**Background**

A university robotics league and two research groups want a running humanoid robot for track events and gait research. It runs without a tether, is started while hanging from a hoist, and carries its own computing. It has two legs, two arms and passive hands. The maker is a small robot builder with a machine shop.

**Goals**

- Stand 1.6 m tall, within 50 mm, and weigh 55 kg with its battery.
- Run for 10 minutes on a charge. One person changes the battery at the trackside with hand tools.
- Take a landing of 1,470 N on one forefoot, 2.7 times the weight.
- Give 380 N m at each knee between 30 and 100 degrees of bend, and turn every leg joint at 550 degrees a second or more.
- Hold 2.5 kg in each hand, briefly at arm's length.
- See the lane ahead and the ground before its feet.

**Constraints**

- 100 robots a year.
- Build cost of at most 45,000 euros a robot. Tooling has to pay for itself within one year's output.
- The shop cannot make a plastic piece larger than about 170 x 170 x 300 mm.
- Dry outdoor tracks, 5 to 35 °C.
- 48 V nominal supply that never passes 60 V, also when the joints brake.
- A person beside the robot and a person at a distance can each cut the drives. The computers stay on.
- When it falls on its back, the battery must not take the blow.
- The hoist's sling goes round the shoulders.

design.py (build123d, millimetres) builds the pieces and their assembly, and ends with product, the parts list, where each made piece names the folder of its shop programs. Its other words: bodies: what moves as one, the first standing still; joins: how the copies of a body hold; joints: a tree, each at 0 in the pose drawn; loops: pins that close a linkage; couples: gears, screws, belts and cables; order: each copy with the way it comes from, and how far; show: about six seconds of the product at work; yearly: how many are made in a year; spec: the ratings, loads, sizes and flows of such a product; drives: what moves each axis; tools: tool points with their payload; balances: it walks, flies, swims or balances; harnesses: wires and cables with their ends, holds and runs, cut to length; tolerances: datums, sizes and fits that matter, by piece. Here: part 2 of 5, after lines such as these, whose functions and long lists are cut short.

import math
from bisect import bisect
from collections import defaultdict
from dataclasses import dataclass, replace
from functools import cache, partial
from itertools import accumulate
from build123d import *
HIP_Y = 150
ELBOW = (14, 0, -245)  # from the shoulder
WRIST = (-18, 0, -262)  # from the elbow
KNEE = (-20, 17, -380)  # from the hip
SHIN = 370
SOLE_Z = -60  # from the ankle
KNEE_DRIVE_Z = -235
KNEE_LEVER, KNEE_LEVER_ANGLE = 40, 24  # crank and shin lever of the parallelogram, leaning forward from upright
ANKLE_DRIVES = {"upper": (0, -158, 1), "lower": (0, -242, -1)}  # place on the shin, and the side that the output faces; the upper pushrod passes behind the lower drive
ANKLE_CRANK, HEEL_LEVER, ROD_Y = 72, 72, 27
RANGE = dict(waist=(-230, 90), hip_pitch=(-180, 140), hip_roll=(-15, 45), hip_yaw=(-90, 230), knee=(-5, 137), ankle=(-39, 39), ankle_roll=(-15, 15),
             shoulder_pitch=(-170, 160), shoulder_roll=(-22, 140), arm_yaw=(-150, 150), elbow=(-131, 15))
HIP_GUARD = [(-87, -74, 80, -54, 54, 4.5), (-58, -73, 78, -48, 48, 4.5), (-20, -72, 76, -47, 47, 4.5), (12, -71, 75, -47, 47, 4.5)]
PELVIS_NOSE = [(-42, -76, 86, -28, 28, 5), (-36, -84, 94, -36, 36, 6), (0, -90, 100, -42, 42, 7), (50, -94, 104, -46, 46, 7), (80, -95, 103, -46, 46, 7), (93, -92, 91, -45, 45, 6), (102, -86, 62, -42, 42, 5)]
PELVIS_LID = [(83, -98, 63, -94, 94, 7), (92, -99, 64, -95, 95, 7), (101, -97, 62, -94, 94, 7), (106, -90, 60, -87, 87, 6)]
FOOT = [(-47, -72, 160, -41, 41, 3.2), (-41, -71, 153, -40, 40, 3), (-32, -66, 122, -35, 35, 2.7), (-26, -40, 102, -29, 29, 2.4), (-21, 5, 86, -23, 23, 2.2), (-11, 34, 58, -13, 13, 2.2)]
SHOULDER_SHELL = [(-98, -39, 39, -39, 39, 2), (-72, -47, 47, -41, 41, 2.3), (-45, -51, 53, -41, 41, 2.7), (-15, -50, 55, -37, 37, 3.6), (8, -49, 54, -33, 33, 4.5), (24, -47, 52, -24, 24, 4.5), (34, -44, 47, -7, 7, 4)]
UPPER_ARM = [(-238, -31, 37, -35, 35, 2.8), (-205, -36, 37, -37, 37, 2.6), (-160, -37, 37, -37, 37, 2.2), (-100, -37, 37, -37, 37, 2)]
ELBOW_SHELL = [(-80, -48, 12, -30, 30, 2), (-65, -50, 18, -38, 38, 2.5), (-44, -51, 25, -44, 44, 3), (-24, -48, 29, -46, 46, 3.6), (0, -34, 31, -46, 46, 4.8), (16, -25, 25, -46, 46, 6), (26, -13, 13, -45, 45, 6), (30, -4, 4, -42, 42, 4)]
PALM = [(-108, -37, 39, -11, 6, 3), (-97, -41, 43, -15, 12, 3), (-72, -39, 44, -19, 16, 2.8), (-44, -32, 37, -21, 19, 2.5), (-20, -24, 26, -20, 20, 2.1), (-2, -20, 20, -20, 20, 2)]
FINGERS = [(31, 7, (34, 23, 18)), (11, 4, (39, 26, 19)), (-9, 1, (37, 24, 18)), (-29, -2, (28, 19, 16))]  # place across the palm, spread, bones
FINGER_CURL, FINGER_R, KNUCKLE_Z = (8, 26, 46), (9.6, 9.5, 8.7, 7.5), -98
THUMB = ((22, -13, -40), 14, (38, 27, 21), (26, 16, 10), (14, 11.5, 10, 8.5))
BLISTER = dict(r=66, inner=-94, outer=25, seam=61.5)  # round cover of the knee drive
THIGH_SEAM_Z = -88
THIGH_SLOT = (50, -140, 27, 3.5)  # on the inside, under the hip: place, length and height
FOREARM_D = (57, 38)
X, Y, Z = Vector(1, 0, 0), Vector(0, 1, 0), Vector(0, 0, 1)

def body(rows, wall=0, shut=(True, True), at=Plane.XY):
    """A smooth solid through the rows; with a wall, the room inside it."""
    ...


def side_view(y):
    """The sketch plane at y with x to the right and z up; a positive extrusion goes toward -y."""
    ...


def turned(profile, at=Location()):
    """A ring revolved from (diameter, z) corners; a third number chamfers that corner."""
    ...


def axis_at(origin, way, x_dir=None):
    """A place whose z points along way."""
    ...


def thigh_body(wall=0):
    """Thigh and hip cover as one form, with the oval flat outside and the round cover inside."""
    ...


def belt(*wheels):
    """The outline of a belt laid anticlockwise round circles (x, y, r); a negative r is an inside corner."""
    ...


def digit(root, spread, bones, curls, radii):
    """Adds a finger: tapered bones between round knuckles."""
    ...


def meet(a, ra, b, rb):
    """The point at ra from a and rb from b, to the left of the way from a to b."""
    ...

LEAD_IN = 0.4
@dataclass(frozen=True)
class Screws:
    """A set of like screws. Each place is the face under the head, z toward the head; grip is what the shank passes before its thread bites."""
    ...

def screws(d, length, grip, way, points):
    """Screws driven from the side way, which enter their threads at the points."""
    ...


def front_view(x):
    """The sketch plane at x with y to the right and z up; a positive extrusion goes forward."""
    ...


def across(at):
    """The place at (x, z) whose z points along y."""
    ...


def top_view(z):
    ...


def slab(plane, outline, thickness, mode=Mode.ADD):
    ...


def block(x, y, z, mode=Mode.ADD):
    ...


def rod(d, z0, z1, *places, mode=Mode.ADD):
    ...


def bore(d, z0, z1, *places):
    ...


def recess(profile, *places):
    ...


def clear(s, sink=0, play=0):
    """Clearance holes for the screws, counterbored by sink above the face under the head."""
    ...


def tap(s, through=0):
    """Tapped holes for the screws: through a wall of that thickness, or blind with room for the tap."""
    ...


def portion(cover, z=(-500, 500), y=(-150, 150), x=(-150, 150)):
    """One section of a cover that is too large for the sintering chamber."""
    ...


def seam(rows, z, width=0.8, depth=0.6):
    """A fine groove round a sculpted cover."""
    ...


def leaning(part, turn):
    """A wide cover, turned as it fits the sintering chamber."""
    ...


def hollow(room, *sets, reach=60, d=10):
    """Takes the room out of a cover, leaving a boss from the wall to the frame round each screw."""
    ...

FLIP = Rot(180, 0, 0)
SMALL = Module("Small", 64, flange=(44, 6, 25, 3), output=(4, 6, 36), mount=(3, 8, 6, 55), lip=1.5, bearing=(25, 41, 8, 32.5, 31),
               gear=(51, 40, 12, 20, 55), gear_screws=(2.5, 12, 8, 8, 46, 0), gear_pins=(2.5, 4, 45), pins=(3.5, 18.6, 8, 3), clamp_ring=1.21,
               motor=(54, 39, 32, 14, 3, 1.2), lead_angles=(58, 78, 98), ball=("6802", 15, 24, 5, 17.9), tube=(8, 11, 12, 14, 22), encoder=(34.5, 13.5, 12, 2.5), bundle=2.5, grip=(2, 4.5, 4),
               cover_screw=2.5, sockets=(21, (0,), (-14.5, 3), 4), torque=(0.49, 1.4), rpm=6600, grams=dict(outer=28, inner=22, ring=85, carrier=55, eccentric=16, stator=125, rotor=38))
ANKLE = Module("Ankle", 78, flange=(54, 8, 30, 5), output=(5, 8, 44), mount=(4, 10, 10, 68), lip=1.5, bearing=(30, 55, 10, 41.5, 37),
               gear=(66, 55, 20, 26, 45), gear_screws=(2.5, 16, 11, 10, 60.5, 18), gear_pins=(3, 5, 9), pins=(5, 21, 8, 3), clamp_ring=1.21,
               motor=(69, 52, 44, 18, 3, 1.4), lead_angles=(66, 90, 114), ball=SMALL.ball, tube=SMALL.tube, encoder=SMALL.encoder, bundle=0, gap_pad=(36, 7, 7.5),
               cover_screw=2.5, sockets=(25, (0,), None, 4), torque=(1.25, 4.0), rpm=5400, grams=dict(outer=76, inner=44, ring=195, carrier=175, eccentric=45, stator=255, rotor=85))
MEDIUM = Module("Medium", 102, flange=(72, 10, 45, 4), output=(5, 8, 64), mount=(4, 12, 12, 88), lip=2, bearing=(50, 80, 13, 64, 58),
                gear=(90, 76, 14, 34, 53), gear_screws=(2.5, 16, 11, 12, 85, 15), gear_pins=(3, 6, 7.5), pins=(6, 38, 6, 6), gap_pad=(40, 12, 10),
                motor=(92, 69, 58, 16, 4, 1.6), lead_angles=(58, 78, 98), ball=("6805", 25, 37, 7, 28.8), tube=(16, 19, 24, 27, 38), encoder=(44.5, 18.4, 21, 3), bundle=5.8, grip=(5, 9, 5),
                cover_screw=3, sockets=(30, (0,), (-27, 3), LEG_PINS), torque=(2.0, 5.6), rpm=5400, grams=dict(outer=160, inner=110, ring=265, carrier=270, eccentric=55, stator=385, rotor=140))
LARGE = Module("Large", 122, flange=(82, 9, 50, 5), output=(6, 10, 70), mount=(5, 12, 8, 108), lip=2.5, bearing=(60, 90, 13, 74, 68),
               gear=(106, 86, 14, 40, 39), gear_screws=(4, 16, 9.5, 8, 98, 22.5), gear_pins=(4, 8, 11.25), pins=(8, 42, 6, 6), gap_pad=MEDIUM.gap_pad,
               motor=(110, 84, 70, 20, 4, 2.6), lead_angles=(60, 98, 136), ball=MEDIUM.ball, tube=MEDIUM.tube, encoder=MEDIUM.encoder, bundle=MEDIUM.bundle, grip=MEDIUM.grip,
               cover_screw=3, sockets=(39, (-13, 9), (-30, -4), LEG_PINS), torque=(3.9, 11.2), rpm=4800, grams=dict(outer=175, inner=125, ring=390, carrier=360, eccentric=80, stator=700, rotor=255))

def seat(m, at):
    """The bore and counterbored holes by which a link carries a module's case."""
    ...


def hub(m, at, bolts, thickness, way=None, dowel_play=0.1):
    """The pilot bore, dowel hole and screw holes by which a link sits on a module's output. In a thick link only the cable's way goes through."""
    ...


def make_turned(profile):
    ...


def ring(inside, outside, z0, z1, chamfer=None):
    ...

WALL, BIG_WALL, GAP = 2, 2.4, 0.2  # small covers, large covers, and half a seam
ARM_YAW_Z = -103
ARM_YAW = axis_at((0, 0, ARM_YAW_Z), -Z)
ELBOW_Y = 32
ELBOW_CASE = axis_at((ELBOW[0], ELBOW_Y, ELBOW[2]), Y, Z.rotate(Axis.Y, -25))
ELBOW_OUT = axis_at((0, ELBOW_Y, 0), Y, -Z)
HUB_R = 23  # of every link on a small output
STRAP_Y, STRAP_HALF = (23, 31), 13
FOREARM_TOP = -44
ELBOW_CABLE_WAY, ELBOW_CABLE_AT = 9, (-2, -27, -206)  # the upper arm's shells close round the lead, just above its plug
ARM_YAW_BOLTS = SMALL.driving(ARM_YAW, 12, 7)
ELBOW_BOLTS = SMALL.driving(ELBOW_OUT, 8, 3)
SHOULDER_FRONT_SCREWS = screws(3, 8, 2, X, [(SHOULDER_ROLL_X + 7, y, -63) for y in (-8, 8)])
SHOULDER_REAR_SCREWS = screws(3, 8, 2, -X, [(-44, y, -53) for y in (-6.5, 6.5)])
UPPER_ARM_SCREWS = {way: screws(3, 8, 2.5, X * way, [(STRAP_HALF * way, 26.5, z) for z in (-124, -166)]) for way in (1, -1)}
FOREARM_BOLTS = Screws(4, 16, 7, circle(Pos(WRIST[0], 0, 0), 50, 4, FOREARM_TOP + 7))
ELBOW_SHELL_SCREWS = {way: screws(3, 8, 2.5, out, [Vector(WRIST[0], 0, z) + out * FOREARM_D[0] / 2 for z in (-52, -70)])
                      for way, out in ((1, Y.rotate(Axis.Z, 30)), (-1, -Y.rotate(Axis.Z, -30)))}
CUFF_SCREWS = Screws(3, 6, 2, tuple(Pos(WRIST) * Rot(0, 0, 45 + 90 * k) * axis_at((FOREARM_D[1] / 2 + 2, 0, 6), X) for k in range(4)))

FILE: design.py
def make_shoulder_shell(way):
    """Front (1) or rear (-1) half of the forked cover."""
    with BuildPart() as shell:
        add(body(SHOULDER_SHELL))
        add(turned(ring(0, 48, 40, 55.5, 1), axis_at((0, 0, 0), X)))  # the round flat on the front cheek
        hollow(body(SHOULDER_SHELL, WALL, (False, True)), SHOULDER_FRONT_SCREWS if way > 0 else SHOULDER_REAR_SCREWS, reach=20, d=9)
        slab(side_view(60), belt((-28.6, -9, 6), (0, 24, 49), (28.6, -9, 6), (28.6, 90, 6), (-28.6, 90, 6)), 120, Mode.SUBTRACT)  # the saddle between the two cheeks
        slab(side_view(-15), belt((-23, -38, 12), (22.6, -38, 12), (22.6, 0, 12), (-23, 0, 12)), 45, Mode.SUBTRACT)  # room for the bracket
        seam(SHOULDER_SHELL, SHOULDER_SHELL[0][0] + 5)  # the band above the arm's turning seam
        block((GAP * way, 70 * way), (-60, 60), (-110, 50), Mode.INTERSECT)
    return shell.part


def make_upper_arm():
    """From the yaw output down to the elbow module's case."""
    top = ARM_YAW_Z
    with BuildPart() as arm:
        half = [(STRAP_HALF + 8, STRAP_Y[0], -8), (STRAP_HALF - 1, STRAP_Y[1] - 2, 1)]
        slab(top_view(top - 7), belt((0, 0, HUB_R), *half, *[(-x, y, r) for x, y, r in half[::-1]]), 7)
        with BuildSketch(side_view(STRAP_Y[1])) as side:
            with Locations((0, top)):
                Rectangle(2 * STRAP_HALF, top - ELBOW[2], align=(Align.CENTER, Align.MAX))
            with Locations((ELBOW[0], ELBOW[2])):
                Circle(SMALL.d / 2)
            fillet([v for v in side.vertices() if ELBOW[2] + 5 < v.Y < top - 5], 20)
        extrude(amount=STRAP_Y[1] - STRAP_Y[0])
        block((-40, 60), (0, ELBOW_Y + SMALL.face), (ELBOW[2] - 40, ELBOW[2] + 34), Mode.SUBTRACT)
        hub(SMALL, ARM_YAW, ARM_YAW_BOLTS, 7)
        seat(SMALL, ELBOW_CASE)
        for s in UPPER_ARM_SCREWS.values():
            tap(s)
    return arm.part


def make_upper_arm_shell(way):
    folded = Pos(ELBOW) * Rot(0, RANGE["elbow"][0] - 12, 0)
    scoop = lambda wall: Solid.make_box(100, 120, 200).moved(folded * Pos(-64 + wall, -60, -200))  # room for the folded forearm
    with BuildPart() as shell:
        add(body(UPPER_ARM))
        add(scoop(0), mode=Mode.SUBTRACT)
        hollow(body(UPPER_ARM, WALL, (True, False)).cut(scoop(WALL)), UPPER_ARM_SCREWS[way], reach=25, d=9)
        bore(SMALL.d + 6, -80, 20, ELBOW_CASE)
        bore(ELBOW_CABLE_WAY, -9, 9, Pos(ELBOW_CABLE_AT))
        block((-20, 30), (STRAP_Y[0] - 0.5, 40), (-250, -198), Mode.SUBTRACT)
        block((-STRAP_HALF - 0.4, STRAP_HALF + 0.4), (STRAP_Y[0] - 0.5, STRAP_Y[1] + 0.4), (-250, -174), Mode.SUBTRACT)
        block((GAP * way, 70 * way), (-60, 60), (-260, -90), Mode.INTERSECT)
    return shell.part


def make_elbow_bracket():
    x, foot = WRIST[0], FOREARM_TOP + 7
    with BuildPart() as bracket:
        slab(side_view(ELBOW_Y + 7), belt((0, 0, HUB_R), (x, foot + 9, 10), (x - 9, foot - 2, 1), (x + 21, foot - 2, 1), (x + 30, foot + 8.3, -8)), 7)
        slab(top_view(FOREARM_TOP), belt((x, 0, FOREARM_D[0] / 2), (x + 30, 21, -8), (x + 21, ELBOW_Y + 5, 1), (x - 9, ELBOW_Y + 5, 1), (x - 18, ELBOW_Y, -8)), 7)
        block((x - 10, x + 22), (ELBOW_Y, ELBOW_Y + 7), (FOREARM_TOP, foot))
        rod(42.95, FOREARM_TOP - 2, FOREARM_TOP, Pos(x, 0, 0))
        bore(32, FOREARM_TOP - 2, foot, Pos(x, 0, 0))
        hub(SMALL, ELBOW_OUT, ELBOW_BOLTS, 7)
        clear(FOREARM_BOLTS)
    return bracket.part


FOREARM_BORES = {42: -160, 35: -215, 30: WRIST[2]}  # drilled in steps under its taper, each down to that height
FOREARM_PROFILE = [(43, FOREARM_TOP, LEAD_IN), (FOREARM_D[0], FOREARM_TOP, 0.5), (FOREARM_D[0], -84), (FOREARM_D[1], WRIST[2] + 13), (FOREARM_D[1], WRIST[2], 0.8), (30, WRIST[2]),
                   (30, FOREARM_BORES[35]), (35, FOREARM_BORES[35]), (35, FOREARM_BORES[42]), (42, FOREARM_BORES[42]), (42, -125), (43, -124)]


def make_forearm():
    with BuildPart() as forearm:
        add(turned(FOREARM_PROFILE, Pos(WRIST[0], 0, 0)))
        tap(FOREARM_BOLTS)
        tap(CUFF_SCREWS, through=5)
        for s in ELBOW_SHELL_SCREWS.values():
            tap(s, through=8)
    return forearm.part


ELBOW_CAP_D, ELBOW_CAP_Y = 44, 42


def make_elbow_shell(way):
    """Outer (1) or inner (-1) cheek."""
    axis = axis_at((0, 0, 0), Y * way)
    with BuildPart() as shell:
        add(body(ELBOW_SHELL))
        hollow(body(ELBOW_SHELL, WALL, (True, True)) & Solid.make_box(200, 2 * ELBOW_CAP_Y - 3, 200, Plane((-100, 1.5 - ELBOW_CAP_Y, -100))), ELBOW_SHELL_SCREWS[way], reach=20, d=9)
        bore(FOREARM_D[0] + 0.4, -90, -72, Pos(WRIST[0], 0, 0))
        slab(side_view(ELBOW_Y - 0.4), belt((0, 0, 33.5), (50, 1, 23), (0, 50, 20), (-60, 0, 24)), ELBOW_Y + 37.4, Mode.SUBTRACT)
        bore(ELBOW_CAP_D + 0.6, ELBOW_CAP_Y, 60, axis)
        block((-70, 70), (GAP * way, 70 * way), (-100, 50), Mode.INTERSECT)
    return shell.part


def make_elbow_cap():
    return make_turned([(0, 0), (ELBOW_CAP_D, 0), (ELBOW_CAP_D, 4.6, 1.2), (ELBOW_CAP_D - 5, 4.6), (ELBOW_CAP_D - 7, 3.8), (0, 3.8)])


def make_hand():
    """Passive racing hand, with its origin at the wrist."""
    with BuildPart() as hand:
        add(body(PALM))
        for x, spread, bones in FINGERS:
            digit((x, -1, KNUCKLE_Z), spread, bones, FINGER_CURL, FINGER_R)
            with Locations((0.9 * x, 6 - abs(x) / 12, KNUCKLE_Z + 4)):
                Sphere(9.5)  # the knuckle on the back of the hand
        digit(*THUMB)
        add(turned([(0, -5), (49, -5, 2), (49, 12, 1.5), (FOREARM_D[1] + 0.2, 12, 0.6), (FOREARM_D[1] + 0.2, 0), (0, 0)]))
        recess([(0, 0), (28, 0), (28, -35), (16, -80), (0, -80)], Location())
        clear(replace(CUFF_SCREWS, places=tuple(Pos(WRIST).inverse() * at for at in CUFF_SCREWS.places)), 6, play=0.3)
    return hand.part


# ---------------------------------------------------------------- hip and thigh
HIP_PITCH_Y, HIP_ROLL_X, HIP_YAW_Z, KNEE_DRIVE_Y = -61, 44, -87.5, -3
HIP_PITCH_OUT = axis_at((0, HIP_PITCH_Y, 0), Y)
HIP_ROLL_CASE = axis_at((HIP_ROLL_X, 0, 0), X, -Z)
HIP_YAW = axis_at((0, 0, HIP_YAW_Z), Z)
HIP_YAW_CASE = HIP_YAW * Rot(0, 0, -45)
KNEE_CASE = axis_at((KNEE[0], KNEE_DRIVE_Y, KNEE_DRIVE_Z), Y, Z.rotate(Axis.Y, 45))
KNEE_OUT = axis_at((0, KNEE_DRIVE_Y, 0), Y, Z)
YOKE = 18  # thickness of the hip yoke
YOKE_R, YOKE_BACK, YOKE_WAY, HIP_HUB_T, HIP_HUB_DEPTH = 38, -44, 32, 9, 17
HIP_EASE, HIP_EASE_D, HIP_EASE_AT = 4, 25, ((9, -14), (9, 14))  # the scallops that ease the lead out of the hip bracket's bore, one for each leg
HIP_CLAMP_X, HIP_CLAMP_R, HIP_CLAMP_LUG, HIP_CLAMP_SLIT, HIP_FILLET = (-15, -5.5), 57, (61, 13), 4.5, 6.5  # the ring round the roll module's case
YOKE_CABLE_WAY = (12, -55.5)  # diameter and height
THIGH_TOP = HIP_YAW_Z + MEDIUM.face
YAW_END = HIP_YAW_Z + MEDIUM.end - 1  # the thigh plates are notched for the yaw module down to here
INNER_PLATE, OUTER_PLATE = (KNEE_DRIVE_Y + LARGE.face, KNEE_DRIVE_Y - 1), (44, 52)
THIGH_SPACER, KNEE_STOP = (48, -205), (-25.5, -322)  # without power the coupler meets the stop's buffer when the leg folds, and the shin's lever when it straightens
STOP_SPIGOT, BUFFER = (10, 7.5), (14, 22, 30)  # diameter and length; bore, outside and length
THIGH_CABLE_WAY = (35, -188)
THIGH_FAN, THIGH_FAN_AT = (40, 10, 32), axis_at((60, sum(INNER_PLATE) / 2 + 16, -205), X)  # side, depth and holes; it draws in at the vents, and the air leaves at the knee
THIGH_SPLIT, HIP_SPLIT, THIGH_LEAN = 17, -14, Rot(0, -5, 0)
KNEE_BOND_Z = -345  # thigh shell and knee cheek are sintered apart, then bonded and filled before painting
KNEE_AXIS = axis_at((KNEE[0], 0, KNEE[2]), Y)
KNEE_PIN, COUPLER_PIN, ANKLE_PIN = 20, 16, 12
PIN_SEATS = (14, 17)  # a stepped pin is pressed at its ends, and no pressed length has to pass its bush
RUNNING, PRESSED, BUSH_PLAY = -0.025, 0.025, 0.02  # f7 in a bush, r6 in a reamed hole, and the bore of an ISO 3547 bush once it is pressed into H7
SHIN_HALF, COUPLER_W, COUPLER_EYE, COUPLER_BOW, CRANK_T = 20, 12, 13.5, 10, 13.5
CHEEK = (CRANK_T + COUPLER_W + 1, OUTER_PLATE[0] - 0.5 - KNEE_DRIVE_Y)  # the crank's second cheek, from the knee module's output
BRIDGE, BRIDGE_R, BRIDGE_DOWEL, BRIDGE_DOWEL_FIT = ((21, -27), (43, -23)), 8.5, (6, 16), 6.02  # between the two, behind the coupler
KNEE_CAP_D, NEEDLE_W, THRUST_WASHER_T = 38, 12, 0.8
NEEDLE_SEAT = 25.96  # the tight end of 26 R6, for needle cups HK2012 in light metal

HIP_PITCH_BOLTS = replace(bolts := LARGE.driving(HIP_PITCH_OUT, 12, 3.2), places=bolts.places[1:-1])  # the roll module's eye takes the place of two
HIP_CLAMP_SCREW = screws(4, 20, 8 + HIP_CLAMP_SLIT, Z, [(sum(HIP_CLAMP_X) / 2, 56.5, -HIP_CLAMP_SLIT / 2)])
HIP_ROLL_BOLTS = MEDIUM.driving(HIP_ROLL_CASE, 20, 11)
HIP_YAW_BOLTS = MEDIUM.driving(HIP_YAW, 20, 11)
KNEE_BOLTS = replace(bolts := LARGE.driving(KNEE_OUT, 12, 4), places=bolts.places[1:-2])  # the crank pin and the bridge take the place of three
BRIDGE_BOLTS = Screws(8, 35, CHEEK[1] - 10 - CRANK_T, tuple(KNEE_OUT * Pos(*at, CHEEK[1] - 10) for at in BRIDGE))
BRIDGE_DOWEL_AT = KNEE_OUT * Pos((Vector(BRIDGE[0]) + Vector(BRIDGE[1])) / 2) * Pos(0, 0, CRANK_T)
CRANK_PIN_SCREW = Screws(8, 16, 3.5, (KNEE_OUT * Pos(KNEE_LEVER, 0, CHEEK[1] - 8),))
INNER_POST_BOLTS = screws(5, 16, 4, Z, [(x, sum(INNER_PLATE) / 2, THIGH_TOP) for x in (-59, 57, 67)])
OUTER_POST_BOLTS = screws(5, 16, 4, Z, [(x, sum(OUTER_PLATE) / 2, THIGH_TOP) for x in (-43, -32, 32, 43)])
SPACER_BOLT = screws(6, 60, OUTER_PLATE[0] - INNER_PLATE[0] - 4, -Y, [(THIGH_SPACER[0], OUTER_PLATE[0], THIGH_SPACER[1])])
THIGH_FAN_SCREWS = Screws(3, 16, THIGH_FAN[1], tuple(THIGH_FAN_AT * Pos(-THIGH_FAN[2] / 2, THIGH_FAN[2] / 2 * k, THIGH_FAN[1]) for k in (-1, 1)))
THIGH_INNER_SCREWS = screws(3, 10, 3, -Y, [(x, INNER_PLATE[0], z) for x, z in ((60, -122), (-59, -126), (4, -328))])
THIGH_SEAM_SCREWS = screws(3, 8, 3.2, -Y, [(x, THIGH_SPLIT + GAP, z) for x, z in ((73.5, -140), (52.5, -290))])
THIGH_REAR_SCREW = screws(3, 8, 2, -X, [(-66, 23, THIGH_TOP + 4.5)])
INSERT = (4, 5)  # hole and length of an M3 heat-set insert
HIP_COVER_SCREWS = [screws(3, 8, 2, X, [(HIP_ROLL_X + YOKE, 20, -78)]), screws(3, 8, 2, -X, [(YOKE_BACK, y, -80) for y in (2, 20)])]
HIP_GUARD_SCREWS = {1: screws(3, 8, 2, X, [(HIP_ROLL_X + YOKE, y, -80) for y in (-20, -30)]), -1: screws(3, 8, 2, -X, [(YOKE_BACK, y, -80) for y in (-20, -30)])}


def make_hip_bracket():
    """From the pitch output to the roll module, whose case it holds by the face and by a slit ring further back: the two take pitch and yaw as a couple."""
    back, front, r, inner = HIP_ROLL_X + MEDIUM.face, HIP_ROLL_X - 1, 42, HIP_PITCH_Y + HIP_HUB_T
    (rear, fore), (lug_y, lug_z) = HIP_CLAMP_X, HIP_CLAMP_LUG
    root = inner + HIP_FILLET
    with BuildPart() as bracket:
        slab(side_view(root), belt((0, 0, r), (rear - HIP_FILLET, 6 - r, 6), (front - 1, 1 - r, 1), (front - 1, r - 1, 1), (rear - HIP_FILLET, r - 6, 6)), root - HIP_PITCH_Y)
        block((back, front), (HIP_PITCH_Y, root), (-r, r))
        for x in ((-2 * r, rear), (fore, back)):
            slab(top_view(-r), rectangle(x, (inner, 0), HIP_FILLET), 2 * r, Mode.SUBTRACT)
        slab(front_view(back), belt((0, 0, MEDIUM.d / 2), (root, r - 1, 1), (root, 1 - r, 1)), front - back)
        half = [(lug_y - 1, lug_z - 1, 1), (lug_y + 0.7, lug_z + 8.2, -8), (0, 0, HIP_CLAMP_R), (root, r - 1, 1)]
        slab(front_view(rear), belt(*half, *[(y, -z, size) for y, z, size in half[::-1]]), fore - rear)
        recess([(0, -r), (MEDIUM.d, -r), (MEDIUM.d, back), (0, back)], axis_at((0, 0, 0), X))
        block(HIP_CLAMP_X, (0, lug_y), (-HIP_CLAMP_SLIT / 2, HIP_CLAMP_SLIT / 2), Mode.SUBTRACT)
        hub(LARGE, HIP_PITCH_OUT, HIP_PITCH_BOLTS, HIP_HUB_DEPTH)
        recess([(0, inner - HIP_EASE), (HIP_EASE_D - 2 * HIP_EASE, inner - HIP_EASE), (HIP_EASE_D, inner), (0, inner)], *map(across, HIP_EASE_AT))
        seat(MEDIUM, HIP_ROLL_CASE)
        clear(replace(HIP_CLAMP_SCREW, grip=HIP_CLAMP_SCREW.grip - HIP_CLAMP_SLIT), r)
        tap(HIP_CLAMP_SCREW)
    return bracket.part


def make_hip_yoke():
    """From the roll output round under the roll module to the yaw output."""
    with BuildPart() as yoke:
        rod(2 * YOKE_R, 0, YOKE, HIP_ROLL_CASE)
        with BuildSketch(side_view(YOKE_R)) as side:
            Polygon((YOKE_BACK, HIP_YAW_Z), (HIP_ROLL_X + YOKE, HIP_YAW_Z), (HIP_ROLL_X + YOKE, 0), (HIP_ROLL_X, 0), (HIP_ROLL_X, HIP_YAW_Z + YOKE), (YOKE_BACK, HIP_YAW_Z + YOKE), align=None)
            fillet(side.vertices().sort_by_distance((HIP_ROLL_X, HIP_YAW_Z + YOKE))[0], 9)
        extrude(amount=2 * YOKE_R)
        hub(MEDIUM, HIP_ROLL_CASE, HIP_ROLL_BOLTS, YOKE, YOKE_WAY)
        hub(MEDIUM, HIP_YAW, HIP_YAW_BOLTS, YOKE, YOKE_WAY)
        bore(YOKE_CABLE_WAY[0], -1, YOKE, Pos(0, 0, YOKE_CABLE_WAY[1]) * HIP_ROLL_CASE)
        for s in (*HIP_COVER_SCREWS, *HIP_GUARD_SCREWS.values()):
            tap(s)
    return yoke.part


def make_hip_cover():
    with BuildPart() as cover:
        add(thigh_body())
        with BuildSketch(front_view(-100)):
            Polygon((HIP_SPLIT, THIGH_SEAM_Z + 1), (90, THIGH_SEAM_Z + 1), (90, 90), (29, 90), (HIP_SPLIT, 20), align=None)
        extrude(amount=200, mode=Mode.INTERSECT)
        hollow(thigh_body(BIG_WALL), *HIP_COVER_SCREWS, reach=40, d=9)
    return cover.part


def make_hip_guard(way):
    """Front (1) or rear (-1) half of the black cover on the inside of the hip."""
    with BuildPart() as guard:
        add(body(HIP_GUARD))
        hollow(body(HIP_GUARD, WALL, (False, False)), HIP_GUARD_SCREWS[way], reach=40, d=9.5)
        block((GAP * way, 90 * way), (-70, HIP_SPLIT - 2 * GAP), (-100, 10), Mode.INTERSECT)
        slab(side_view(-34), rectangle((-59, 59), (-82, 40), 12), 30, Mode.SUBTRACT)  # room for the pitch joint
    return guard.part


def make_thigh_top_plate():
    with BuildPart() as plate:
        slab(top_view(THIGH_TOP), belt((0, 0, MEDIUM.d / 2), (66, -8, 8), (44, 47, 7), (-44, 47, 7), (-58, 27, 8), (-58, -8, 8)), -1 - MEDIUM.face)
        seat(MEDIUM, HIP_YAW_CASE)
        clear(INNER_POST_BOLTS, 6)
        clear(OUTER_POST_BOLTS, 6)
        tap(THIGH_REAR_SCREW)
    return plate.part


def make_thigh_inner_plate():
    """Carries the knee module, and is the knee's inner cheek."""
    top, thickness, notch = THIGH_TOP - 1, INNER_PLATE[1] - INNER_PLATE[0], MEDIUM.d / 2 + 1
    with BuildPart() as plate:
        slab(side_view(INNER_PLATE[1]), belt((-66, top, 1), (-73, -186.5, -10), (KNEE[0], KNEE_DRIVE_Z, 61), (-43, -301.5, -8), (KNEE[0], KNEE[2], 22), (38, -272, 14), (50, -226, 10), (69, -184, -9),
                                             (58, -166, 10), (88, -128, -20), (71, top, 1), (notch + 1, top, 1), (notch - 8, YAW_END + 8, -8), (8 - notch, YAW_END + 8, -8), (-notch - 1, top, 1)), thickness)
        seat(LARGE, KNEE_CASE)
        bore(KNEE_PIN, *INNER_PLATE, KNEE_AXIS)
        bore(14, *INNER_PLATE, across(THIGH_CABLE_WAY))
        bore(STOP_SPIGOT[0], *INNER_PLATE, across(KNEE_STOP))
        tap(INNER_POST_BOLTS)
        tap(THIGH_FAN_SCREWS)
        clear(SPACER_BOLT, 4)
        tap(THIGH_INNER_SCREWS, through=thickness)
    return plate.part


def make_thigh_outer_plate():
    """The knee's outer cheek, and the crank's second bearing."""
    top, thickness, notch = THIGH_TOP - 1, OUTER_PLATE[1] - OUTER_PLATE[0], 27
    with BuildPart() as plate:
        slab(side_view(OUTER_PLATE[1]), belt((-48, top, 1), (-33, -166, 10), (-71, -215, -40), (KNEE[0], KNEE_DRIVE_Z, 14.5), (-70, -280, -40), (*KNEE_STOP, 9.5), (KNEE[0], KNEE[2], 20), (24, -290, 14),
                                             (46, -205, 10), (48, top, 1), (notch + 1, top, 1), (notch - 12, YAW_END + 12, -12), (12 - notch, YAW_END + 12, -12), (-notch - 1, top, 1)), thickness)
        slab(side_view(OUTER_PLATE[1]), belt((20, -208, 14), (16, -262, 10)), thickness, Mode.SUBTRACT)
        bore(KNEE_PIN, *OUTER_PLATE, KNEE_AXIS)
        bore(COUPLER_PIN + 2, *OUTER_PLATE, across((KNEE[0], KNEE_DRIVE_Z)))
        bore(STOP_SPIGOT[0], *OUTER_PLATE, across(KNEE_STOP))
        tap(OUTER_POST_BOLTS)
        tap(SPACER_BOLT, through=thickness)
    return plate.part

@cache
def thigh_half(way):
    """Outer (1) or inner (-1) half."""
    with BuildPart() as shell:
        add(thigh_body())
        block((-120, 120), (THIGH_SPLIT + GAP * way, 120 * way), (-430, THIGH_SEAM_Z), Mode.INTERSECT)
        if way > 0:
            hollow(thigh_body(BIG_WALL).cut(*[Solid.make_cylinder(5, 70, Plane(at * FLIP)) for at in THIGH_SEAM_SCREWS.places]), THIGH_REAR_SCREW, reach=20, d=9)
        else:
            rod(8, -THIGH_SEAM_SCREWS.grip, 0, *THIGH_SEAM_SCREWS.places)
            hollow(thigh_body(BIG_WALL), THIGH_INNER_SCREWS, THIGH_SEAM_SCREWS, reach=70)
        low, high = KNEE[1] - SHIN_HALF - 1.5, KNEE[1] + SHIN_HALF + 1.5
        slab(front_view(KNEE[0]), belt((low + 9, -420, 9), (high - 9, -420, 9), (high - 9, -336, 9), (low + 9, -336, 9)), 100, Mode.SUBTRACT)  # slot for the shin, in front
        slab(front_view(KNEE[0] + 30), belt((low + 6, -420, 6), (high, -420, 6), (high, -330, 6), (low + 6, -330, 6)), -130, Mode.SUBTRACT)  # and behind, with its cable
        bore(KNEE_CAP_D + 0.6, -60, 80, KNEE_AXIS)
        if way > 0:
            bore(INSERT[0], 0, -THIGH_SEAM_SCREWS.grip - INSERT[1] - 2, *THIGH_SEAM_SCREWS.places)
        else:
            with BuildSketch(front_view(60)):
                with Locations(*[(y, -181 - 6 * k) for y in (-11, -0.5, 10) for k in range(9)]):
                    SlotOverall(9.5, 2.8, rotation=25)  # vents
            extrude(amount=30, mode=Mode.SUBTRACT)
            with BuildSketch(side_view(-44)):
                with Locations(THIGH_SLOT[:2]):
                    SlotOverall(*THIGH_SLOT[2:])
            extrude(amount=15, mode=Mode.SUBTRACT)
            with BuildSketch(side_view(BLISTER["inner"])):
                with Locations(*[(KNEE[0], KNEE_DRIVE_Z + z) for z in (-3.5, 3.5)]):
                    SlotOverall(30, 2.4)  # vents in the round cover
                with Locations((KNEE[0] - 3, KNEE_DRIVE_Z)), PolarLocations(56, 4, 45):
                    Circle(1.75)
            extrude(amount=-3, mode=Mode.SUBTRACT)
            recess(ring(2 * BLISTER["seam"] - 1.6, 2 * BLISTER["seam"], BLISTER["inner"], BLISTER["inner"] + 0.6), across((KNEE[0] - 3, KNEE_DRIVE_Z)))
    return shell.part


def make_thigh_shell(way):
    return leaning(portion(thigh_half(way), (KNEE_BOND_Z, 0)), THIGH_LEAN)


def make_knee_cheek(way):
    return portion(thigh_half(way), (-430, KNEE_BOND_Z))


# ---------------------------------------------------------------- knee linkage
COUPLER = KNEE_DRIVE_Z - KNEE[2]
LEVER_PIN = (KNEE_LEVER * math.sin(math.radians(KNEE_LEVER_ANGLE)), KNEE_LEVER * math.cos(math.radians(KNEE_LEVER_ANGLE)))
KNEE_PIN_L = OUTER_PLATE[1] - INNER_PLATE[0]
KNEE_CAP_T, KNEE_DISC_T = {"outer": 7.5, "inner": 13}, 1
KNEE_CAP_SCREWS = Screws(6, 12, 1.5, (KNEE_AXIS * Pos(0, 0, OUTER_PLATE[1] + 1.5), KNEE_AXIS * Pos(0, 0, INNER_PLATE[0] - 1.5) * FLIP))
THIGH_SPACER_PROFILE = ring(6.4, 14, 0, OUTER_PLATE[0] - INNER_PLATE[1], 0.4)
KNEE_PIN_PROFILE = ring(0, KNEE_PIN - 0.01, 0, KNEE_PIN_L, 0.8)  # ground shaft, h6
THRUST_WASHER_PROFILE = ring(KNEE_PIN + 0.3, 32, 0, THRUST_WASHER_T)
KNEE_SLEEVE_PROFILE = ring(KNEE_PIN + 0.1, 32, 0, OUTER_PLATE[0] - KNEE[1] - SHIN_HALF - 0.1, 0.3)
KNEE_DISC_PROFILE = ring(0, KNEE_CAP_D - 3, 0, KNEE_DISC_T)
# Pins, as (diameter, length) steps from the end that goes in first.
CRANK_PIN = ((PIN_SEATS[0] - 0.01, CHEEK[1] - CHEEK[0] - 8 - CRANK_PIN_SCREW.grip), (COUPLER_PIN + RUNNING, COUPLER_W + 1), (PIN_SEATS[1] + PRESSED, CRANK_T - 2.5), (20, 2))
LEVER_PIN_STEPS = ((PIN_SEATS[0] + PRESSED, 12), (COUPLER_PIN + RUNNING, COUPLER_W + 1.5), (PIN_SEATS[1] + PRESSED, 12))
TRUNNION = ((COUPLER_PIN + RUNNING, OUTER_PLATE[1] - OUTER_PLATE[0] + 0.5), (PIN_SEATS[1] + PRESSED, CHEEK[1] - CHEEK[0] - 2.5), (20, 2))
STOP_POST = ((STOP_SPIGOT[0] - 0.02, STOP_SPIGOT[1]), (BUFFER[0], OUTER_PLATE[0] - INNER_PLATE[1]), (STOP_SPIGOT[0] + PRESSED, STOP_SPIGOT[1]))


def stepped(steps, lead_in=0.6):
    """The profile of a pin, with a lead-in at each end."""
    ends = [0, *accumulate(length for _, length in steps)]
    first, *middle, last = [(d, z) for k, (d, _) in enumerate(steps) for z in ends[k:k + 2]]
    return [(0, 0), (*first, lead_in), *middle, (*last, lead_in), (0, ends[-1])]


def length_of(steps):
    return sum(length for _, length in steps)


def knee_cap_profile(side):
    return [(6.4, 0), (KNEE_CAP_D, 0, 0.5), (KNEE_CAP_D, KNEE_CAP_T[side], 1), (11, KNEE_CAP_T[side]), (11, 1.5), (6.4, 1.5)]


def make_knee_pin():
    with BuildPart() as pin:
        add(turned(KNEE_PIN_PROFILE))
        tap(replace(KNEE_CAP_SCREWS, places=(Pos(0, 0, KNEE_PIN_L + 1.5), Pos(0, 0, -1.5) * FLIP)))
    return pin.part


def make_crank_pin():
    """Its head is shut in behind the crank, and a screw draws the cheek onto its shoulder."""
    with BuildPart() as pin:
        add(turned(stepped(CRANK_PIN)))
        tap(replace(CRANK_PIN_SCREW, places=(Pos(0, 0, -CRANK_PIN_SCREW.grip) * FLIP,)))
    return pin.part


def make_knee_crank():
    pin = KNEE_OUT * Pos(KNEE_LEVER, 0, 0)
    with BuildPart() as crank:
        slab(Plane(KNEE_OUT), belt((0, 0, 42), (*BRIDGE[1], BRIDGE_R), (KNEE_LEVER, 0, 15)), CRANK_T)
        hub(LARGE, KNEE_OUT, KNEE_BOLTS, CRANK_T)
        bore(PIN_SEATS[1], 0, CRANK_T, pin)
        bore(21, 0, 2.5, pin)
        bore(BRIDGE_DOWEL[0], -CRANK_T, 0, BRIDGE_DOWEL_AT)
        tap(BRIDGE_BOLTS, through=CRANK_T)
    return crank.part


def make_crank_cheek():
    """Carries the crank pin's outer end to a trunnion in the outer plate, so that the coupler pulls between two bearings."""
    (under, top), pin = CHEEK, KNEE_OUT * Pos(KNEE_LEVER, 0, 0)
    posts = [(*at, BRIDGE_R) for at in BRIDGE]
    with BuildPart() as cheek:
        slab(Plane(KNEE_OUT).offset(under), belt((0, 0, 16), *posts, (KNEE_LEVER, 0, 14)), top - under)
        slab(Plane(KNEE_OUT).offset(CRANK_T), belt(*posts), under - CRANK_T)
        bore(PIN_SEATS[1], under, top, KNEE_OUT)
        bore(21, under, under + 2.5, KNEE_OUT)
        bore(PIN_SEATS[0], under, under + CRANK_PIN[0][1] + 0.6, pin)
        bore(BRIDGE_DOWEL_FIT, 0, BRIDGE_DOWEL[1] / 2 + 1.5, BRIDGE_DOWEL_AT)
        clear(CRANK_PIN_SCREW, 8)
        clear(BRIDGE_BOLTS, 10)
    return cheek.part


def make_knee_coupler():
    """Bowed forward, to pass the knee pin when the leg is folded."""
    bend = -COUPLER + KNEE_LEVER
    with BuildPart() as coupler:
        slab(side_view(COUPLER_W / 2), belt((0, 0, COUPLER_EYE), (COUPLER_BOW - 9 - 25, bend, -25), (0, -COUPLER, COUPLER_EYE), (COUPLER_BOW + 10 - 40, bend, 40)), COUPLER_W)
        bore(COUPLER_PIN + 2, -COUPLER_W, COUPLER_W, *[axis_at((0, 0, z), Y) for z in (0, -COUPLER)])
    return coupler.part


# ---------------------------------------------------------------- shin and foot
SHIN_BOW, SHIN_EDGE, EYE_R, ANKLE_R, FORK_HALF, COUPLER_SLOT_X = 800, 6, 15, 16, 13, 32
SHIN_WEB, SHIN_RIB = 3, 7  # half thicknesses
SHIN_EDGE_SPANS, SHIN_EDGE_PILOT = {1: ((68, -400),), -1: ((68, -226), (-270, -400))}, 3  # on each flank; the round runs out beside the lower drive's boss
SHIN_BOW_CENTRE = meet((0, -SHIN), SHIN_BOW - ANKLE_R, LEVER_PIN, SHIN_BOW - EYE_R)
ANKLE_CASES = {name: axis_at((x, (ROD_Y + 7) * side, z), Y * side, Z.rotate(Axis.Y, 25 if side > 0 else 50)) for name, (x, z, side) in ANKLE_DRIVES.items()}
ANKLE_CRANK_T, ANKLE_HUB_R, ANKLE_DOWEL_PLAY, PUSHROD_THREAD = 11, 28, 0.03, 22
ANKLE_CRANK_BOLTS = ANKLE.driving(Location(), 12, 4.5)  # at 7 kN each they hold 185 N m by friction
BALL_W, BALL_D, ROD_END_H, ROD_END_THREAD = 8, 13, 36, 16  # ISO 12240-4 series E, size 8
ROD_DEPTH, BALL_SPACER = 13, 3
BALL_STACK = BALL_W + 2 * BALL_SPACER
BALL_SPACER_PROFILE = [(8.1, 0), (10.2, 0), (14, 2), (14, BALL_SPACER), (8.1, BALL_SPACER, 0.6)]  # as narrow as the ball's face, which leaves it 15 degrees of tilt, and wide on crank and screw head
FOOT_PLATE = (SOLE_Z + 4, SOLE_Z + 13)
LUG_X, LUG_R, HEEL_FOOT_X = (32, 44), 11, -65
FOOT_RIBS = ((-48, 104), (12, 19), 13)  # along, across and height; they carry the forefoot's moment past the toe block's screws
FOOT_POCKET_DEPTH, TOE_SLOT, TOE_SLOT_DEPTH = 5.5, 10, 3.5
TOE_BLOCK_BOLTS = screws(5, 16, 5.5, -Z, [(sum(LUG_X) / 2, y, FOOT_PLATE[1]) for y in (-5.5, 5.5)])
HEEL_BLOCK_BOLTS = screws(5, 16, 5.5, -Z, [(x, 0, FOOT_PLATE[1]) for x in (-38, -49, -60)])
FOOT_COVER_SCREWS = screws(2.9, 9.5, 3, -Z, [(x, y, FOOT_PLATE[1]) for x, y in ((105, 0), (0, 0))])
FOOT_OUTLINE = ((-47, -9, 27), (45, -3, 40), (132, -7, 30), (132, 7, 30), (45, 3, 40), (-47, 9, 27))
ANKLE_BUSHES = {-1: ANKLE_PIN, 1: ANKLE_PIN + 2}  # bores, inside and outside: the pressed length passes the wider one freely
ANKLE_PIN_STEPS = ((ANKLE_BUSHES[-1] + RUNNING, SHIN_HALF - FORK_HALF + 1.5), (ANKLE_PIN + PRESSED, 2 * FORK_HALF - 2.6), (ANKLE_BUSHES[1] + RUNNING, SHIN_HALF - FORK_HALF + 1.1))
HEEL_SHAFT_L = 2 * ROD_Y - BALL_STACK
HEEL_SHAFT_PROFILE = stepped(((14 + PRESSED, HEEL_SHAFT_L / 2 + 10), (16, HEEL_SHAFT_L / 2 - 10)))  # pressed to its shoulder
LEAD_GROOVE = (4.5, 5)  # width and depth
LEAD_GROOVES = {"upper": ((22, -110), (18.5, -118.5)), "lower": ((33, -114), (44.5, -143), (44.5, -170), (34, -213))}  # in the flanks, from the pocket to under each cap
ANKLE_BOSS_R, ANKLE_CAP_NOSE, ANKLE_CAP_ROUND = ANKLE.d / 2 + 3, (37, 12), 10  # as wide as drives that carry a landing need
HEEL_SHAFT_SCREWS = Screws(8, 25, BALL_STACK, (Pos(0, 0, 2 * ROD_Y), Pos(0, 0, -BALL_STACK) * FLIP))
CROSS_HALF = [(29, 11, 2), (18, 11), (18, LUG_X[0] - 1.1), (ANKLE_PIN + RUNNING, LUG_X[0] - 1.1), (ANKLE_PIN + RUNNING, LUG_X[1] - 1.5, 0.6), (0, LUG_X[1] - 1.5)]
CROSS_PROFILE = [(d, -z, *edge) for d, z, *edge in reversed(CROSS_HALF)] + CROSS_HALF


def round_shin_edge(side, span):
    """Rounds the front edge of one flank between two heights, and runs out at each end."""
    bow, edge = across(SHIN_BOW_CENTRE), SHIN_BOW + 0.1
    start, end = (math.degrees(math.asin((SHIN_BOW_CENTRE[1] - z) / SHIN_BOW)) for z in span)
    for angle, pivot, arc in ((start, 0, end - start), (start, edge + SHIN_EDGE_PILOT, 90), (end, edge + SHIN_EDGE_PILOT, -90)):
        at = bow * Rot(0, 0, angle)
        with BuildSketch(Plane(at * Rot(90, 0, 0))) as corner:
            with Locations((edge + SHIN_EDGE_PILOT, (SHIN_HALF + 0.1) * side)):
                Rectangle(SHIN_EDGE_PILOT + SHIN_EDGE - 0.1, 2 * SHIN_EDGE - 0.2, align=(Align.MAX, Align.CENTER))
                with Locations((-SHIN_EDGE_PILOT - SHIN_EDGE, -SHIN_EDGE * side)):
                    Circle(SHIN_EDGE, mode=Mode.SUBTRACT)
        revolve(corner.sketch, Axis((at * Pos(pivot, 0, 0)).position, Y * math.copysign(1, arc)), abs(arc), mode=Mode.SUBTRACT)


def make_shin():
    (*upper, _), (*lower, _) = ANKLE_DRIVES.values()
    boss = ANKLE_BOSS_R
    with BuildPart() as shin:
        slab(side_view(SHIN_HALF), belt((*LEVER_PIN, EYE_R), (0, 0, 19), (-85, -68, -80), (*upper, boss), (-63, -196, -30), (*lower, boss), (-56, -308, -40),
                                        (0, -SHIN, ANKLE_R), (*SHIN_BOW_CENTRE, SHIN_BOW)), 2 * SHIN_HALF)
        for side in (1, -1):
            for span in SHIN_EDGE_SPANS[side]:
                round_shin_edge(side, span)
            head, foot = [(26, -38, 8), (8, -38, 8)], [(3, -103, 8), (*upper, -46), (31, -113, 8), (30, -75, 8)]
            for pocket, floor in (([*head, (-85, -68, -85), *foot], SHIN_RIB), ([*head, (8, -67, 8), (27, -47.25, 8)], SHIN_WEB), (foot, SHIN_WEB),  # a low rib runs across the upper pocket
                                  ([(-2, -297, 8), (-2, -311, 8), (9, -311, 8), (14, -294, 8)], SHIN_WEB)):
                slab(side_view(SHIN_HALF * side), belt(*pocket), (SHIN_HALF - floor) * side, Mode.SUBTRACT)
        for name, at in ANKLE_CASES.items():
            side, mouth = -ANKLE_DRIVES[name][2], -ROD_Y - 7 - SHIN_HALF
            rod(2 * boss, -ROD_Y, -1, at)
            bore(ANKLE.d + 0.2, mouth, ANKLE.face, at)
            seat(ANKLE, at)
            for start, end in zip(LEAD_GROOVES[name], LEAD_GROOVES[name][1:]):
                slab(side_view(SHIN_HALF * side), belt((*start, LEAD_GROOVE[0] / 2), (*end, LEAD_GROOVE[0] / 2)), LEAD_GROOVE[1] * side, Mode.SUBTRACT)
        bore(18, -5, 5, across((22, -98)))  # cable way
        for side, seat_d in zip((-1, 1), PIN_SEATS):
            recess([(0, 0), (NEEDLE_SEAT, 0), (NEEDLE_SEAT, SHIN_HALF - LEAD_IN), (NEEDLE_SEAT + 2 * LEAD_IN, SHIN_HALF), (0, SHIN_HALF)], axis_at((0, 0, 0), Y * side))
            bore(seat_d, 0, SHIN_HALF * side, across(LEVER_PIN))
            bore(ANKLE_BUSHES[side] + 2, 0, SHIN_HALF * side, across((0, -SHIN)))
        slab(front_view(-40), belt((0, -15, COUPLER_W / 2 + 0.5), (0, 70, COUPLER_W / 2 + 0.5)), 40 + COUPLER_SLOT_X, Mode.SUBTRACT)  # for the coupler
        slab(front_view(COUPLER_SLOT_X - 1), belt((0, 20, COUPLER_W / 2 + 0.5), (0, 70, COUPLER_W / 2 + 0.5)), 15, Mode.SUBTRACT)  # out through the front, before its end wall thins to a knife edge
        slab(front_view(-40), belt(*[(y * (FORK_HALF - 7), -SHIN + z, 7) for y, z in ((-1, -30), (1, -30), (1, 37), (-1, 37))]), 80, Mode.SUBTRACT)  # for the cross
    return shin.part


def make_ankle_cap():
    """Shuts an ankle module's driver and its plug off from the track. It is bedded in sealant, on the case and against the shin."""
    r, (nose, nose_r), high = ANKLE.d / 2 + 0.1, ANKLE_CAP_NOSE, -ANKLE.end - ROD_Y - 7 - SHIN_HALF + 0.7
    with BuildPart() as cap:
        for wall, mode in ((WALL, Mode.ADD), (0, Mode.SUBTRACT)):
            with BuildPart(mode=mode) as form:
                slab(Plane.XY, belt((0, 0, r + wall), (nose, 0, nose_r - WALL + wall)), high + wall)
                fillet(form.edges().group_by(Axis.Z)[-1], ANKLE_CAP_ROUND - WALL + wall)
    return cap.part


def make_ankle_crank():
    with BuildPart() as crank:
        slab(Plane.XY, belt((0, 0, ANKLE_HUB_R), (ANKLE_CRANK, 0, 8.5)), ANKLE_CRANK_T)
        hub(ANKLE, Location(), ANKLE_CRANK_BOLTS, ANKLE_CRANK_T, dowel_play=ANKLE_DOWEL_PLAY)
        bore(8, 0, ANKLE_CRANK_T, Pos(ANKLE_CRANK, 0, 0))  # M8
    return crank.part


def rod_length(name):
    """From ball to ball; the crank stands square to the shin when the sole does."""
    x, z, _ = ANKLE_DRIVES[name]
    return math.dist((x - ANKLE_CRANK, z), (-HEEL_LEVER, -SHIN))


def pushrod_profile(name):
    return ring(0, 8, 0, round(rod_length(name) - 2 * (ROD_END_H - ROD_DEPTH)), 0.8)


def make_rod_end():
    with BuildPart() as eye:
        add(turned([(0, -2.5), (16, -2.5), (16, -3), (24, -3, 1), (24, 3, 1), (16, 3), (16, 2.5), (0, 2.5)], axis_at((0, 0, 0), Y)))
        add(turned([(0, -10), (5, -10), (12.5, -18), (12.5, -ROD_END_H), (0, -ROD_END_H)]))
        with BuildSketch(top_view(-ROD_END_H)):
            RegularPolygon(7, 6, major_radius=False)
        extrude(amount=5)
        bore(8, -ROD_END_H, ROD_END_THREAD - ROD_END_H)
        Sphere(BALL_D / 2 + 0.03, rotation=(90, 0, 0), mode=Mode.SUBTRACT)
    return eye.part


def make_rod_end_ball():
    with BuildPart() as ball:
        Sphere(BALL_D / 2, rotation=(90, 0, 0))
        Box(2 * BALL_D, BALL_W, 2 * BALL_D, mode=Mode.INTERSECT)
        bore(8.02, -BALL_D, BALL_D, axis_at((0, 0, 0), Y))
    return ball.part


def make_jam_nut():
    with BuildPart() as nut:
        with BuildSketch():
            RegularPolygon(6.5, 6, major_radius=False, rotation=30)
            Circle(4, mode=Mode.SUBTRACT)
        extrude(amount=4)
    return nut.part


def make_flanged_bush(d, length):
    return make_turned([(d + BUSH_PLAY, 1, 0.4), (d + 8, 1), (d + 8, 0), (d + 2, 0), (d + 2, 1 - length, 0.3), (d + BUSH_PLAY, 1 - length)])


def make_ankle_cross():
    """Its trunnions are the roll axis; the pitch pin is pressed through it."""
    with BuildPart() as cross:
        add(turned(CROSS_PROFILE))
        block((-20, 20), (1.1 - FORK_HALF, FORK_HALF - 1.1), (-50, 50), Mode.INTERSECT)
        bore(ANKLE_PIN, -20, 20, axis_at((0, 0, 0), Y))
    return cross.part


def make_toe_block():
    with BuildPart() as lug:
        rod(2 * LUG_R, *LUG_X, axis_at((0, 0, 0), X))
        block(LUG_X, (-LUG_R, LUG_R), (FOOT_PLATE[1], 0))
        bore(ANKLE_PIN + 2, *LUG_X, axis_at((0, 0, 0), X))
        tap(TOE_BLOCK_BOLTS)
    return lug.part


def make_heel_block():
    with BuildPart() as heel:
        slab(side_view(10), belt((-LUG_X[0] - 1, FOOT_PLATE[1] + 1, 1), (-LUG_X[0] - 1, 10.5, 1), (-HEEL_LEVER, 0, 11.5), (HEEL_FOOT_X + 1, FOOT_PLATE[1] + 1, 1)), 20)
        bore(ANKLE_PIN + 2, LUG_X[0], LUG_X[1] + 1, axis_at((0, 0, 0), -X))
        bore(14, -10, 10, axis_at((-HEEL_LEVER, 0, 0), Y))
        tap(HEEL_BLOCK_BOLTS)
    return heel.part


def make_heel_shaft():
    with BuildPart() as shaft:
        add(turned(HEEL_SHAFT_PROFILE))
        tap(HEEL_SHAFT_SCREWS)
    return shaft.part


def make_foot_plate():
    with BuildPart() as plate:
        slab(top_view(FOOT_PLATE[0]), belt(*FOOT_OUTLINE), FOOT_PLATE[1] - FOOT_PLATE[0])
        length, (inside, outside), height = FOOT_RIBS
        r = (outside - inside) / 2
        for side in (1, -1):
            slab(top_view(FOOT_PLATE[1]), belt((length[0] + r, (inside + r) * side, r), (length[1] - r, (inside + r) * side, r)), height)
            slab(top_view(FOOT_PLATE[1]), belt(*[(x, y * side, size) for x, y, size in ((-40, 26, 6), (96, 27, 7), (45, 29, 8.5))][::side]), -FOOT_POCKET_DEPTH, Mode.SUBTRACT)
        for x, y in (((-28, -8), 11), ((8, 28), 11), ((48, 92), 11), ((114, 150), 22)):
            slab(top_view(FOOT_PLATE[1]), rectangle(x, (-y, y), 0.7 * y), -FOOT_POCKET_DEPTH, Mode.SUBTRACT)
        slab(top_view(FOOT_PLATE[0]), belt(*[(at.position.X, at.position.Y, TOE_SLOT / 2) for at in TOE_BLOCK_BOLTS.places]), TOE_SLOT_DEPTH, Mode.SUBTRACT)  # one slot for both heads, with no web to crack
        clear(TOE_BLOCK_BOLTS)
        for s in (HEEL_BLOCK_BOLTS, FOOT_COVER_SCREWS):
            clear(s, 6)
    return plate.part


def make_sole():
    with BuildPart() as sole:
        slab(top_view(SOLE_Z), belt(*FOOT_OUTLINE), FOOT_PLATE[0] - SOLE_Z)
        for s in (TOE_BLOCK_BOLTS, HEEL_BLOCK_BOLTS):  # the foot comes off without lifting the sole
            slab(top_view(SOLE_Z), belt(*[(at.position.X, at.position.Y, 5) for at in s.places]), FOOT_PLATE[0] - SOLE_Z, Mode.SUBTRACT)
        bore(7, 0, 12, *FOOT_COVER_SCREWS.places)
    return sole.part


def make_foot_cover():
    with BuildPart() as cover:
        add(body(FOOT))
        add(body(FOOT, WALL + 0.5, (False, True)).cut(*[Solid.make_cylinder(4, 40, Plane(at * FLIP)) for at in FOOT_COVER_SCREWS.places]), mode=Mode.SUBTRACT)
        bore(2.3, -2, -12, *FOOT_COVER_SCREWS.places)
        block((LUG_X[0] - 0.4, LUG_X[1] + 0.4), (-LUG_R - 0.4, LUG_R + 0.4), (-50, 0), Mode.SUBTRACT)
        block((HEEL_FOOT_X - 5, 0.4 - LUG_X[0]), (-10.4, 10.4), (-50, 0), Mode.SUBTRACT)
    return cover.part


# ---------------------------------------------------------------- pelvis
PELVIS_HALF = HIP_Y + HIP_PITCH_Y - 1
PELVIS_SIDE_T, PELVIS_TOP, PELVIS_X = 14, (87, 100), (-72, 46)
HIP_PITCH_CASE = axis_at((0, HIP_Y + HIP_PITCH_Y, 0), Y)
WAIST_OUT = axis_at((0, 0, PELVIS_TOP[1]), -Z)
WAIST_CUP_D = MEDIUM.d + 8
WAIST_BOLTS = MEDIUM.driving(WAIST_OUT, 20, PELVIS_TOP[1] - PELVIS_TOP[0])
TIES = [(x, 59) for x in (-40, 40)]  # above the modules, out of the way of a thigh that rolls inward
PELVIS_BOLTS = screws(6, 20, 7.5, Y, [(x, PELVIS_HALF - PELVIS_SIDE_T, sum(PELVIS_TOP) / 2) for x in (-19, 0, 19)])
PELVIS_DOWEL, DOWEL_DEPTH, DOWEL_PRESS_FIT, DOWEL_SLIP_FIT = (8.01, 20), 12, 8, 8.03  # m6 in H7 and in E8; two in each side carry the hip's pitch torque
DOWEL_HOLE, DOWEL_SLOT = PELVIS_DOWEL[1] - DOWEL_DEPTH + 0.6, 1  # blind, so that the dowels are shut in; the second is a slot, which forgives their pitch
PELVIS_DOWELS = [axis_at((x, PELVIS_HALF - PELVIS_SIDE_T, sum(PELVIS_TOP) / 2), Y) for x in (-33, 33)]
TIE_BOLTS = screws(6, 20, 7.5, Y, [(x, PELVIS_HALF - PELVIS_SIDE_T, z) for x, z in TIES])
TIE_PROFILE = ring(0, 14, 0, 2 * (PELVIS_HALF - PELVIS_SIDE_T), 0.5)
PELVIS_COVER_SCREWS = {way: screws(3, 8, 2, X * way, [(PELVIS_X[way > 0], y, 94) for y in (-58, 58)]) for way in (1, -1)}
IMU_AT = axis_at((-54, 0, PELVIS_TOP[0]), -Z)
IMU_SCREWS = screws(3, 10, 3, -Z, [(IMU_AT.position.X, y, PELVIS_TOP[0]) for y in (-19, 19)])


def rectangle(x, y, r):
    return belt((x[0] + r, y[0] + r, r), (x[1] - r, y[0] + r, r), (x[1] - r, y[1] - r, r), (x[0] + r, y[1] - r, r))


def make_pelvis_top():
    with BuildPart() as plate:
        slab(top_view(PELVIS_TOP[0]), rectangle(PELVIS_X, (PELVIS_SIDE_T - PELVIS_HALF, PELVIS_HALF - PELVIS_SIDE_T), 5), PELVIS_TOP[1] - PELVIS_TOP[0])
        hub(MEDIUM, WAIST_OUT, WAIST_BOLTS, PELVIS_TOP[1] - PELVIS_TOP[0])
        for s in (both(PELVIS_BOLTS), *PELVIS_COVER_SCREWS.values()):
            tap(s)
        bore(DOWEL_PRESS_FIT, -DOWEL_DEPTH - 1.5, 0, *PELVIS_DOWELS, *map(mirrored, PELVIS_DOWELS))
        tap(IMU_SCREWS, through=PELVIS_TOP[1] - PELVIS_TOP[0])
    return plate.part


def make_pelvis_side():
    with BuildPart() as side:
        slab(side_view(PELVIS_HALF), belt((-40, PELVIS_TOP[1] - 1, 1), (0, 0, 65), (40, PELVIS_TOP[1] - 1, 1)), PELVIS_SIDE_T)
        bore(LARGE.d + 0.4, -20, LARGE.face, HIP_PITCH_CASE)
        seat(LARGE, HIP_PITCH_CASE)
        bore(DOWEL_SLIP_FIT, 0, DOWEL_HOLE, PELVIS_DOWELS[0])
        slab(Plane(PELVIS_DOWELS[1]), belt((-DOWEL_SLOT, 0, DOWEL_SLIP_FIT / 2), (DOWEL_SLOT, 0, DOWEL_SLIP_FIT / 2)), DOWEL_HOLE, Mode.SUBTRACT)
        clear(PELVIS_BOLTS, 7)
        clear(TIE_BOLTS, 7)
    return side.part


def make_pelvis_tie():
    with BuildPart() as tie:
        add(turned(TIE_PROFILE))
        tap(replace(TIE_BOLTS, places=(Pos(0, 0, TIE_PROFILE[2][1] + TIE_BOLTS.grip), Pos(0, 0, -TIE_BOLTS.grip) * FLIP)))
    return tie.part


def make_pelvis_cover(way):
    with BuildPart() as cover:
        add(body(PELVIS_NOSE))
        add(body(PELVIS_LID))
        hollow(body(PELVIS_NOSE, WALL))
        hollow(body(PELVIS_LID, WALL), PELVIS_COVER_SCREWS[way], reach=35, d=9)
        block((-48, 48), (-PELVIS_HALF - 0.5, PELVIS_HALF + 0.5), (30, 90), Mode.SUBTRACT)
        bore(LARGE.d + 2, -60, 60, axis_at((0, 0, 0), Y))
        bore(WAIST_CUP_D + 4, 95, 120)
        block((GAP * way, 130 * way), (-110, 110), (-60, 120), Mode.INTERSECT)
    return cover.part


def make_imu():
    with BuildPart() as imu:
        slab(Plane.XY, rectangle((-12, 12), (-23, 23), 3), 3)
        block((-12, 12), (-14, 14), (0, 13))
        bore(3.2, 0, 3, Pos(0, -19, 0), Pos(0, 19, 0))
    return imu.part


# ---------------------------------------------------------------- torso
DECK_T, PLATE, THIN_PLATE = 9.53, 6.35, 4.76
FRAME_Y = 85  # inside of the side plates
DECK_Z, SHELF_Z, ROOF_Z = 44, (84, 242), 414  # undersides
DECK_X, SHELF_X, ROOF_X = (-68, 68), (-115, -26), (-56, 30)
BULKHEAD_X = -24
